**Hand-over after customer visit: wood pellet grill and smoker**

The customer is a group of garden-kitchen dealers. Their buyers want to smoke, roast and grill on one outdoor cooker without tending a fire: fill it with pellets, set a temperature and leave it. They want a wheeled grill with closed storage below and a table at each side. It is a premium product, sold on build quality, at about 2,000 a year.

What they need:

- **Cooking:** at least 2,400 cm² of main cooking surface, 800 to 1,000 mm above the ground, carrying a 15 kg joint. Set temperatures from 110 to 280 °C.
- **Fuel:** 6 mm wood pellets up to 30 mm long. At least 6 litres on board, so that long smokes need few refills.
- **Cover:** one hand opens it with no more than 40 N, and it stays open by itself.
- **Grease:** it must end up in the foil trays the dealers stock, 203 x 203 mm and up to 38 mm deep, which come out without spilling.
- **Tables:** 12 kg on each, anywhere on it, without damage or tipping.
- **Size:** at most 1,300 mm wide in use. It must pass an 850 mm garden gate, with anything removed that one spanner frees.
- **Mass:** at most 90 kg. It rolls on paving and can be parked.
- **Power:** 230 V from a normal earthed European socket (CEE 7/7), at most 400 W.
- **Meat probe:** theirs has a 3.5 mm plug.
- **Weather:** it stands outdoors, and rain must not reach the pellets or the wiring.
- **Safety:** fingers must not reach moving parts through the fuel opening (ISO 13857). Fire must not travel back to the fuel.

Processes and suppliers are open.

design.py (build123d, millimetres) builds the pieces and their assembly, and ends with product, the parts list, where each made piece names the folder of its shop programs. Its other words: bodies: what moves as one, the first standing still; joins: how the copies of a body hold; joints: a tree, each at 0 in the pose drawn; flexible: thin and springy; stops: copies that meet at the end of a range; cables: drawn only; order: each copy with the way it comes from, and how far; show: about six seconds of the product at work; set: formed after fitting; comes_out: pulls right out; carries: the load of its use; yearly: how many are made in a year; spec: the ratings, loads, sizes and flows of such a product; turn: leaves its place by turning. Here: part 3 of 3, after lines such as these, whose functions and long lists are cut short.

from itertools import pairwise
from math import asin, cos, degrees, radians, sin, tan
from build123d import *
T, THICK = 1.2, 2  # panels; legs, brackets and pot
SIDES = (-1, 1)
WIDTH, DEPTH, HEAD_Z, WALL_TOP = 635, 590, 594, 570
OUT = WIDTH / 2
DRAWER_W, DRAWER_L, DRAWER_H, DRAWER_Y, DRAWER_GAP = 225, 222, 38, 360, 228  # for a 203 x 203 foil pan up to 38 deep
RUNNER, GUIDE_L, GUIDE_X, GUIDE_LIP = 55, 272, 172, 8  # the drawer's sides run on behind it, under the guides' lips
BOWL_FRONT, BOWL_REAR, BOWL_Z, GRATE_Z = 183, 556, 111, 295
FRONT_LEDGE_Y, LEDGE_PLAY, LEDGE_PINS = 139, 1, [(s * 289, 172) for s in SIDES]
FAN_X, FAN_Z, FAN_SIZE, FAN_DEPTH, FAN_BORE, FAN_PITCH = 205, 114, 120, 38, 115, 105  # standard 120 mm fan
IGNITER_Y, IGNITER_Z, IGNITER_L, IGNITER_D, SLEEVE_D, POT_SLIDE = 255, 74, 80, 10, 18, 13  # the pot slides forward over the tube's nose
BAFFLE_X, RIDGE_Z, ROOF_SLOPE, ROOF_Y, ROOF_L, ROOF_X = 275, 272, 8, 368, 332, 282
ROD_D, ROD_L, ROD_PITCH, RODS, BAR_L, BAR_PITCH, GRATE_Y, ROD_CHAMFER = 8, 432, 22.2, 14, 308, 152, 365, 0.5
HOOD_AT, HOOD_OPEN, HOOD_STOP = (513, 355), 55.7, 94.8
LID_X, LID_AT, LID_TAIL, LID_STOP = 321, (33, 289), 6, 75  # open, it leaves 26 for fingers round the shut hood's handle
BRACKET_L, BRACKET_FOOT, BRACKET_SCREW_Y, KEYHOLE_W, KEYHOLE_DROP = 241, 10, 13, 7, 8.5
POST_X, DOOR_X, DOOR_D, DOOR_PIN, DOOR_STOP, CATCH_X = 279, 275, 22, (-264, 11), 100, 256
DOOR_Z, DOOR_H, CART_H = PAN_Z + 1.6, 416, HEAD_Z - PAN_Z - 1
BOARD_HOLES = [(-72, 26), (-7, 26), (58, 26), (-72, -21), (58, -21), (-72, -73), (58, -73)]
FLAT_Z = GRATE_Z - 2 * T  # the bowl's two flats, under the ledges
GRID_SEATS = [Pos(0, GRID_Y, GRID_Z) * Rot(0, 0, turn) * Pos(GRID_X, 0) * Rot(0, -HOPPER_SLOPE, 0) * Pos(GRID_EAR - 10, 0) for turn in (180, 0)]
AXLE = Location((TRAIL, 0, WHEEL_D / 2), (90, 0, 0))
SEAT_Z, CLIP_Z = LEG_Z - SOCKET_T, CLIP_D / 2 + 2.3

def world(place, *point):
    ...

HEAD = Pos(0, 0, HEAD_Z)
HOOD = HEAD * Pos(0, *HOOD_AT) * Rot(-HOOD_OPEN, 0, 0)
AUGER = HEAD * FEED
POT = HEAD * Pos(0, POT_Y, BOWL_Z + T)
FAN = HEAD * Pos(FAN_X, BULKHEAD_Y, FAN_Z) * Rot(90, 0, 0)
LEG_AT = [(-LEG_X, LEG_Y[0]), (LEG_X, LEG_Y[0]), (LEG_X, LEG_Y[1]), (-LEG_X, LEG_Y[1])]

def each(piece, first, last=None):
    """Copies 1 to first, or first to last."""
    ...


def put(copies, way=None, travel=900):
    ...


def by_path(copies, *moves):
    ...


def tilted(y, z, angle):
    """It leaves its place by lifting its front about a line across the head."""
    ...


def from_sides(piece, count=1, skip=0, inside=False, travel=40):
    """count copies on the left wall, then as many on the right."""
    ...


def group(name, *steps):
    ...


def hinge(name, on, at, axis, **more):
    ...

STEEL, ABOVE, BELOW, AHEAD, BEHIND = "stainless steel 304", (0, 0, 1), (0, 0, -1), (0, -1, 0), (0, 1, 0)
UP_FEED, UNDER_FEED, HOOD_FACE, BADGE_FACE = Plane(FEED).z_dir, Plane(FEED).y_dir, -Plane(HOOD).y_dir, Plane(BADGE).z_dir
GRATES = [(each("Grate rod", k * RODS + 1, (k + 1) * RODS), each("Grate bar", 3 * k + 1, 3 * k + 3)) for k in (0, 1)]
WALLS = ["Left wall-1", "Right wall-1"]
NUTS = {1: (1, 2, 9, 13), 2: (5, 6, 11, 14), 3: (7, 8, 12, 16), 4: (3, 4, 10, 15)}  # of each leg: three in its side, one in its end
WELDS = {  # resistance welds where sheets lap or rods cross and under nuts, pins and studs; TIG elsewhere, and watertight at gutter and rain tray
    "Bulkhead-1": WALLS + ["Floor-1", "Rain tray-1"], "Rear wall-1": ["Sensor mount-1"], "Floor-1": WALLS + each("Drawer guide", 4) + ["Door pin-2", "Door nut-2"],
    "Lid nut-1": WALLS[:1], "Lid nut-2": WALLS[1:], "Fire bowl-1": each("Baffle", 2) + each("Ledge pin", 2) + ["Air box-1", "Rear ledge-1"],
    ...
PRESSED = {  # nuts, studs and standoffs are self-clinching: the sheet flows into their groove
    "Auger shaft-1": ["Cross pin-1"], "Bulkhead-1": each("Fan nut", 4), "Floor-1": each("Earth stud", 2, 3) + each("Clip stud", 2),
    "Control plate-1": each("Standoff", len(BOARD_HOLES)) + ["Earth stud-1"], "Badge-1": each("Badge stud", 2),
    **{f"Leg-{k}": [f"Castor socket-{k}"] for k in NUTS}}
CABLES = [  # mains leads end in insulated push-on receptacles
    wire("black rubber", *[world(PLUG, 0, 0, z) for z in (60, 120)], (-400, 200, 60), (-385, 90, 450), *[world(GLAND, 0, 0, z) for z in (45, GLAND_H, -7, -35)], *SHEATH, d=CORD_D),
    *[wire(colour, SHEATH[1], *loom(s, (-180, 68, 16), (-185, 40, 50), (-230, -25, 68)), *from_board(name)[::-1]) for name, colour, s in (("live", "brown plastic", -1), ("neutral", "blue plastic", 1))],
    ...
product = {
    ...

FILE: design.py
    "bodies": {
        "frame": [],
        "hood": ["Hood shell-1", "Handle-1", "Badge-1", *each("Hood end", 2), *each("Badge stud", 2), *each("Badge nut", 2)],
        "lid": ["Hopper lid-1"],
        "door": ["Door-1"],
        "auger": ["Auger shaft-1", "Auger flight-1", "Cross pin-1", "Motor shaft-1"],
        "fan": ["Fan rotor-1"],
        **{f"drawer {k}": [f"Grease drawer-{k}", f"Foil pan-{k}"] for k in (1, 2)},
        **{f"swivel {k}": [f"Castor fork-{k}"] for k in NUTS},
        **{f"wheel {k}": [f"Castor wheels-{k}"] for k in NUTS},
    },

    "joins": [
        *[[a, b, "weld"] for a, others in WELDS.items() for b in others],
        *[[b, a, "press"] for a, others in PRESSED.items() for b in others],
        *[[f"Castor stem-{k}", f"Castor socket-{k}", "press"] for k in NUTS],  # held by the stem's split grip ring
        *[[f"Foil pan-{k}", f"Grease drawer-{k}", "rests"] for k in (1, 2)],
        *[[rods[k], seat, "rests"] for rods, _ in GRATES for k in (0, -1) for seat in ("Front ledge-1", "Rear ledge-1")],
        *[["Deflector-1", baffle, "rests"] for baffle in each("Baffle", 2)],
        ["Deflector insert-1", "Deflector-1", "rests"],
        ["Front ledge-1", "Fire bowl-1", "rests"],
        ["Lead bush-1", "Rear ledge-1", "rests"],
        ["Keypad-1", "Control plate-1", "glue"],
        ["Key membrane-1", "Keypad-1", "glue"],
        ["LED display-1", "Board-1", "solder"],
    ],

    "joints": [
        # The hood swings freely: its weight keeps it shut, and past balance, from 52 degrees on, it leans back on the rear wall
        hinge("hood", "frame", world(HOOD, 0, 0, 0), (-1, 0, 0), range=[-HOOD_OPEN, HOOD_STOP - HOOD_OPEN], holds_by="hand", posed=True),
        hinge("lid", "frame", world(HEAD, 0, *LID_AT), (-1, 0, 0), range=[0, LID_STOP], holds_by=["Lid screw-2", "Hopper lid-1"]),
        hinge("door", "frame", (*DOOR_PIN, DOOR_Z), BELOW, range=[0, DOOR_STOP], holds_by=["Magnetic catch-1", "Door-1"]),
        hinge("auger", "frame", world(AUGER, 0, 0, 0), -UP_FEED),
        hinge("fan", "frame", world(FAN, 0, 0, 0), BEHIND),
        *[{"name": f"drawer {k}", "type": "slide", "on": "frame", "moves": f"drawer {k}", "at": world(HEAD, s * OUT, DRAWER_Y, T), "axis": [s, 0, 0],
           "range": [0, DRAWER_L + RUNNER], "comes_out": True} for k, s in enumerate(SIDES, 1)],
        *[hinge(f"swivel {k}", "frame", (*p, SEAT_Z), ABOVE) for k, p in enumerate(LEG_AT, 1)],
        *[hinge(f"wheel {k}", f"swivel {k}", world(Pos(p) * AXLE, 0, 0, 0), BEHIND) for k, p in enumerate(LEG_AT, 1)],
    ],
    "stops": [
        {"joint": "hood", "at": -HOOD_OPEN, "between": ["Hood shell-1", "Bulkhead-1"]},
        {"joint": "hood", "at": HOOD_STOP - HOOD_OPEN, "between": ["Hood shell-1", "Rear wall-1"]},
        {"joint": "lid", "at": 0, "between": ["Hopper lid-1", "Right wall-1"]},
        {"joint": "lid", "at": LID_STOP, "between": ["Hopper lid-1", "Vent strip-1"]},
        {"joint": "door", "at": 0, "between": ["Door-1", "Magnetic catch-1"]},
        {"joint": "door", "at": DOOR_STOP, "between": ["Door-1", "Door pin-1"]},
        *[{"joint": f"drawer {k}", "at": 0, "between": [f"Grease drawer-{k}", wall]} for k, wall in enumerate(WALLS, 1)],
    ],
    "cables": CABLES,
    "order": [
        *[group(f"leg {k}", put(f"Leg-{k}"), put([f"Captive nut-{n}" for n in nuts[:3]], (-x, 0, 0), 10), put(f"Captive nut-{nuts[3]}", (0, DEPTH / 2 - y, 0), 10))
          for (k, nuts), (x, y) in zip(NUTS.items(), LEG_AT)],
        group("left side", put("Cart side-1"), put(["@leg 1", "@leg 4"], ABOVE)),
        group("right side", put("Cart side-2"), put(["@leg 2", "@leg 3"], ABOVE)),
        group("pan", put("Bottom pan-1"), put(["Door pin-1", "Door nut-1"], BELOW, 60), put("Magnetic catch-1", ABOVE), put(each("Catch screw", 2), ABOVE)),
        group("hopper", put("Auger tube-1"), put("Hopper front-1", -UP_FEED), put("Tube flange-1", -UP_FEED), put("Hopper-1", UP_FEED), put("Hopper gutter-1", ABOVE),
              put(each("Cut-out stud", 2), -UNDER_FEED, 40), put("Thermal cut-out-1", -UNDER_FEED, 40), put(each("Cut-out nut", 2), -UNDER_FEED, 40)),
        group("bowl", put("Fire bowl-1"), put(each("Ledge pin", 2), BELOW), put(each("Baffle", 2), ABOVE), put("Rear ledge-1", ABOVE), put("Air box-1", BELOW)),
        group("floor", put("Floor-1"), put(each("Drawer guide", 4), ABOVE), put(["Door pin-2", "Door nut-2"], ABOVE), put(each("Earth stud", 2, 3) + each("Clip stud", 2), BELOW)),
        group("rear", put("Rear wall-1"), put("Sensor mount-1", AHEAD), put("Sensor-1", ABOVE, 20), put("Sensor nut-1", BELOW, 20)),
        group("auger", put("Auger shaft-1"), put("Auger flight-1", UP_FEED)),
        group("drive", put("Motor plate-1"), put("Auger bush-1", UP_FEED), put(each("Bush screw", 3), -UP_FEED), put("@auger", UP_FEED),
              put(["Gear motor-1", "Motor shaft-1"], -UP_FEED), put("Cross pin-1", (1, 0, 0))),
        group("igniter", put("Igniter bracket-1"), put("Igniter tube-1", AHEAD), put("Igniter-1", AHEAD), put("Set screw-1", ABOVE)),
        group("pot", put("Burn pot-1"), *from_sides("Pot side"), put("Feed cowl-1", ABOVE)),
        group("controller", put("Control plate-1"), put(each("Standoff", len(BOARD_HOLES)) + ["Earth stud-1"], AHEAD), put("Keypad-1", AHEAD), put("Key membrane-1", AHEAD),
              put("Probe jack-1", BEHIND), put("Jack nut-1", AHEAD), put("Earth terminal-1", BEHIND), put("Earth nut-1", BEHIND),
              group("board", put("Board-1"), put("LED display-1", AHEAD)), put("@board", BEHIND), put(each("Board screw", len(BOARD_HOLES)), BEHIND)),
        group("panel", put("Front panel-1"), put("@controller", BEHIND), put(each("Control screw", 2), AHEAD)),
        # The shell is welded while it is empty and open at both ends; bowl and rear wall are riveted in afterwards
        put("Bulkhead-1"), put(each("Fan nut", 4), BEHIND), put("@floor", BELOW), put("Left wall-1", (-1, 0, 0)), put("Right wall-1", (1, 0, 0)), put("Rain tray-1", ABOVE),
        *from_sides("Lid nut", inside=True), by_path("@bowl", (0, 25, 0), (0, 0, 700)), put(each("Rail", 2), AHEAD), *from_sides("Rivet", 9), put(each("Rivet", 38, 41), AHEAD, 40),
        put("@hopper", -UP_FEED),
        put(each("Grommet", 2), AHEAD, 20), put("Lead bush-1", ABOVE, 20), put("@rear", BEHIND), *from_sides("Rivet", 3, 28), put(each("Rivet", 35, 37), BEHIND),
        *from_sides("Drip guard"), put("Vent strip-1", ABOVE), *from_sides("Rivet", 3, 18), *from_sides("Rivet", 2, 24),
        # Each side of the cart enters the head by itself, clear of the wall, and its screws draw it up; the pan follows
        *[by_path(f"@{name} side", (-s, 0, 0), (0, 0, -900)) for name, s in zip(("left", "right"), SIDES)],
        *from_sides("Frame screw", 4),  # these stay loose until the shelves hang on them
        put("@pan", BELOW), *from_sides("Frame screw", 2, 8), put(each("Frame screw", 13, 14), AHEAD), put(each("Frame screw", 15, 16), BEHIND),
        put(each("Castor socket", 4), BELOW, 60),
        *[put([f"Castor stem-{k}", f"Castor fork-{k}", f"Castor wheels-{k}"], BELOW, 60) for k in NUTS],
        put("Door washer-1", ABOVE, 20), by_path("Door-1", (10, -10, 0), (0, -700, 0)) | {"turn": {"at": [*DOOR_PIN, DOOR_Z], "axis": list(BELOW), "angle": 50}},
        *[by_path(f"Door screw-{k}", (0, 0, up), (60, 60, 0), (0, 700, 0)) for k, up in ((1, 20), (2, -20))], put("Cart back-1", BEHIND), put(each("Back screw", 4), BEHIND),
        put(["Fan frame-1", "Fan rotor-1"], AHEAD, 30), put("Fan guard-1", AHEAD, 30), put(each("Spring washer", 5, 8), AHEAD, 30), put(each("Fan screw", 4), AHEAD, 60),
        put("@drive", -UP_FEED, 400), put(each("Spring washer", 4), -UP_FEED, 55), put(each("Motor screw", 4), -UP_FEED, 55),
        by_path("@igniter", (0, 72, 0), (0, 0, 500)), put(each("Igniter screw", 2), ABOVE), by_path("@pot", (0, POT_SLIDE, 0), (0, 20, 60), (0, 15, 500)), put(each("Pot screw", 4), ABOVE),
        put("Cord gland-1", (-1, 0, 0)), by_path("Gland nut-1", (60, 0, 0), (0, -300, 0)), put("Mains plug-1", (-1, 0, 0)),
        put(each("Earth terminal", 2, 3) + each("Cable clip", 2), ABOVE, 20), put(each("Earth nut", 2, 3) + each("Clip nut", 2), ABOVE, 20),
        put("@panel", AHEAD), *from_sides("Panel screw", 2),
        put("Hopper grid-1", ABOVE), *[put(f"Grid screw-{k}", Plane(seat).z_dir, 40) for k, seat in enumerate(GRID_SEATS, 1)],
        *from_sides("Wave washer"), *from_sides("Lid washer"), put("Hopper lid-1", ABOVE), *from_sides("Lid screw"),
        group("hood", put("Hood shell-1"), put(each("Hood end", 2), -Plane(HOOD).z_dir), put("Handle-1", HOOD_FACE),
              group("badge", put("Badge-1"), put(each("Badge stud", 2), BADGE_FACE)), put("@badge", BADGE_FACE), put(each("Badge nut", 2), -BADGE_FACE, 30)),
        put("@hood", ABOVE), *from_sides("Hood bush"), *from_sides("Hood screw"), *from_sides("Hood nut", inside=True),
        *[group(f"shelf {k}", put(f"Shelf top-{k}"), put([f"Bracket-{k}", f"Mirrored bracket-{k}"], BELOW), put(each("Shelf screw", 4 * k - 3, 4 * k), BELOW), *extras)
          for k, extras in ((1, [put("Cord wrap-1", AHEAD), put(each("Wrap screw", 2), BEHIND, 60), put("Tool holder-1", BELOW, 60), put(each("Holder screw", 2), BELOW, 60)]), (2, []))],
        *[by_path(f"@shelf {k}", (0, 0, KEYHOLE_DROP), (s * 230, 0, 0)) for k, s in enumerate(SIDES, 1)],
        *[step for k, s in enumerate(SIDES, 1) for step in (group(f"drawer {k}", put(f"Grease drawer-{k}"), put(f"Foil pan-{k}", ABOVE)), put(f"@drawer {k}", (s, 0, 0)))],
        by_path("Deflector-1", (0, -9, 0.5), (0, 0, 90), (0, -700, 0)) | tilted(ROOF_Y + ROOF_L / 2, RIDGE_Z - 38, 3), by_path("Deflector insert-1", (0, 0, 90), (0, -700, 0)),
        by_path("Front ledge-1", (0, 8, 0), (0, 0, 60), (0, -700, 0)) | tilted(FRONT_LEDGE_Y, FLAT_Z + T, -28),
        *[step for k, (rods, bars) in enumerate(GRATES, 1) for step in (group(f"grate {k}", put(rods), put(bars, BELOW)), by_path(f"@grate {k}", (0, -20, 0), (0, 0, 40), (0, -800, 0)) | tilted(GRATE_Y + ROD_L / 2, GRATE_Z, 3))],
    ],
    "show": [
        {"move": {"hood": -HOOD_OPEN}, "seconds": 0.8}, {"move": {"lid": LID_STOP}, "seconds": 0.8}, {"light": True, "seconds": 0.4},
        {"move": {"auger": 720, "fan": 2160}, "seconds": 1.5, "steady": True},
        {"move": {"lid": 0}, "seconds": 0.6}, {"move": {"hood": HOOD_STOP - HOOD_OPEN}, "seconds": 1.2},
        {"move": {"drawer 2": 170, "door": 80}, "seconds": 1},
    ],
    "carries": [{"on": [f"Shelf top-{k}"], "newtons": 150} for k in (1, 2)] + [{"on": each("Grate rod", 2 * RODS), "newtons": 200}],
    "spec": {
        "volts": 230, "watts": 300, "hot": {"Igniter-1": 700, "Burn pot-1": 600},
        "loads": [{"joint": "auger", "newton_metres": 5}],
        "flows": [{"of": "air", "in": world(FAN, 0, 45, FAN_DEPTH + 2), "out": world(POT, 0, 0, -10), "bore": 4}],
    },
}
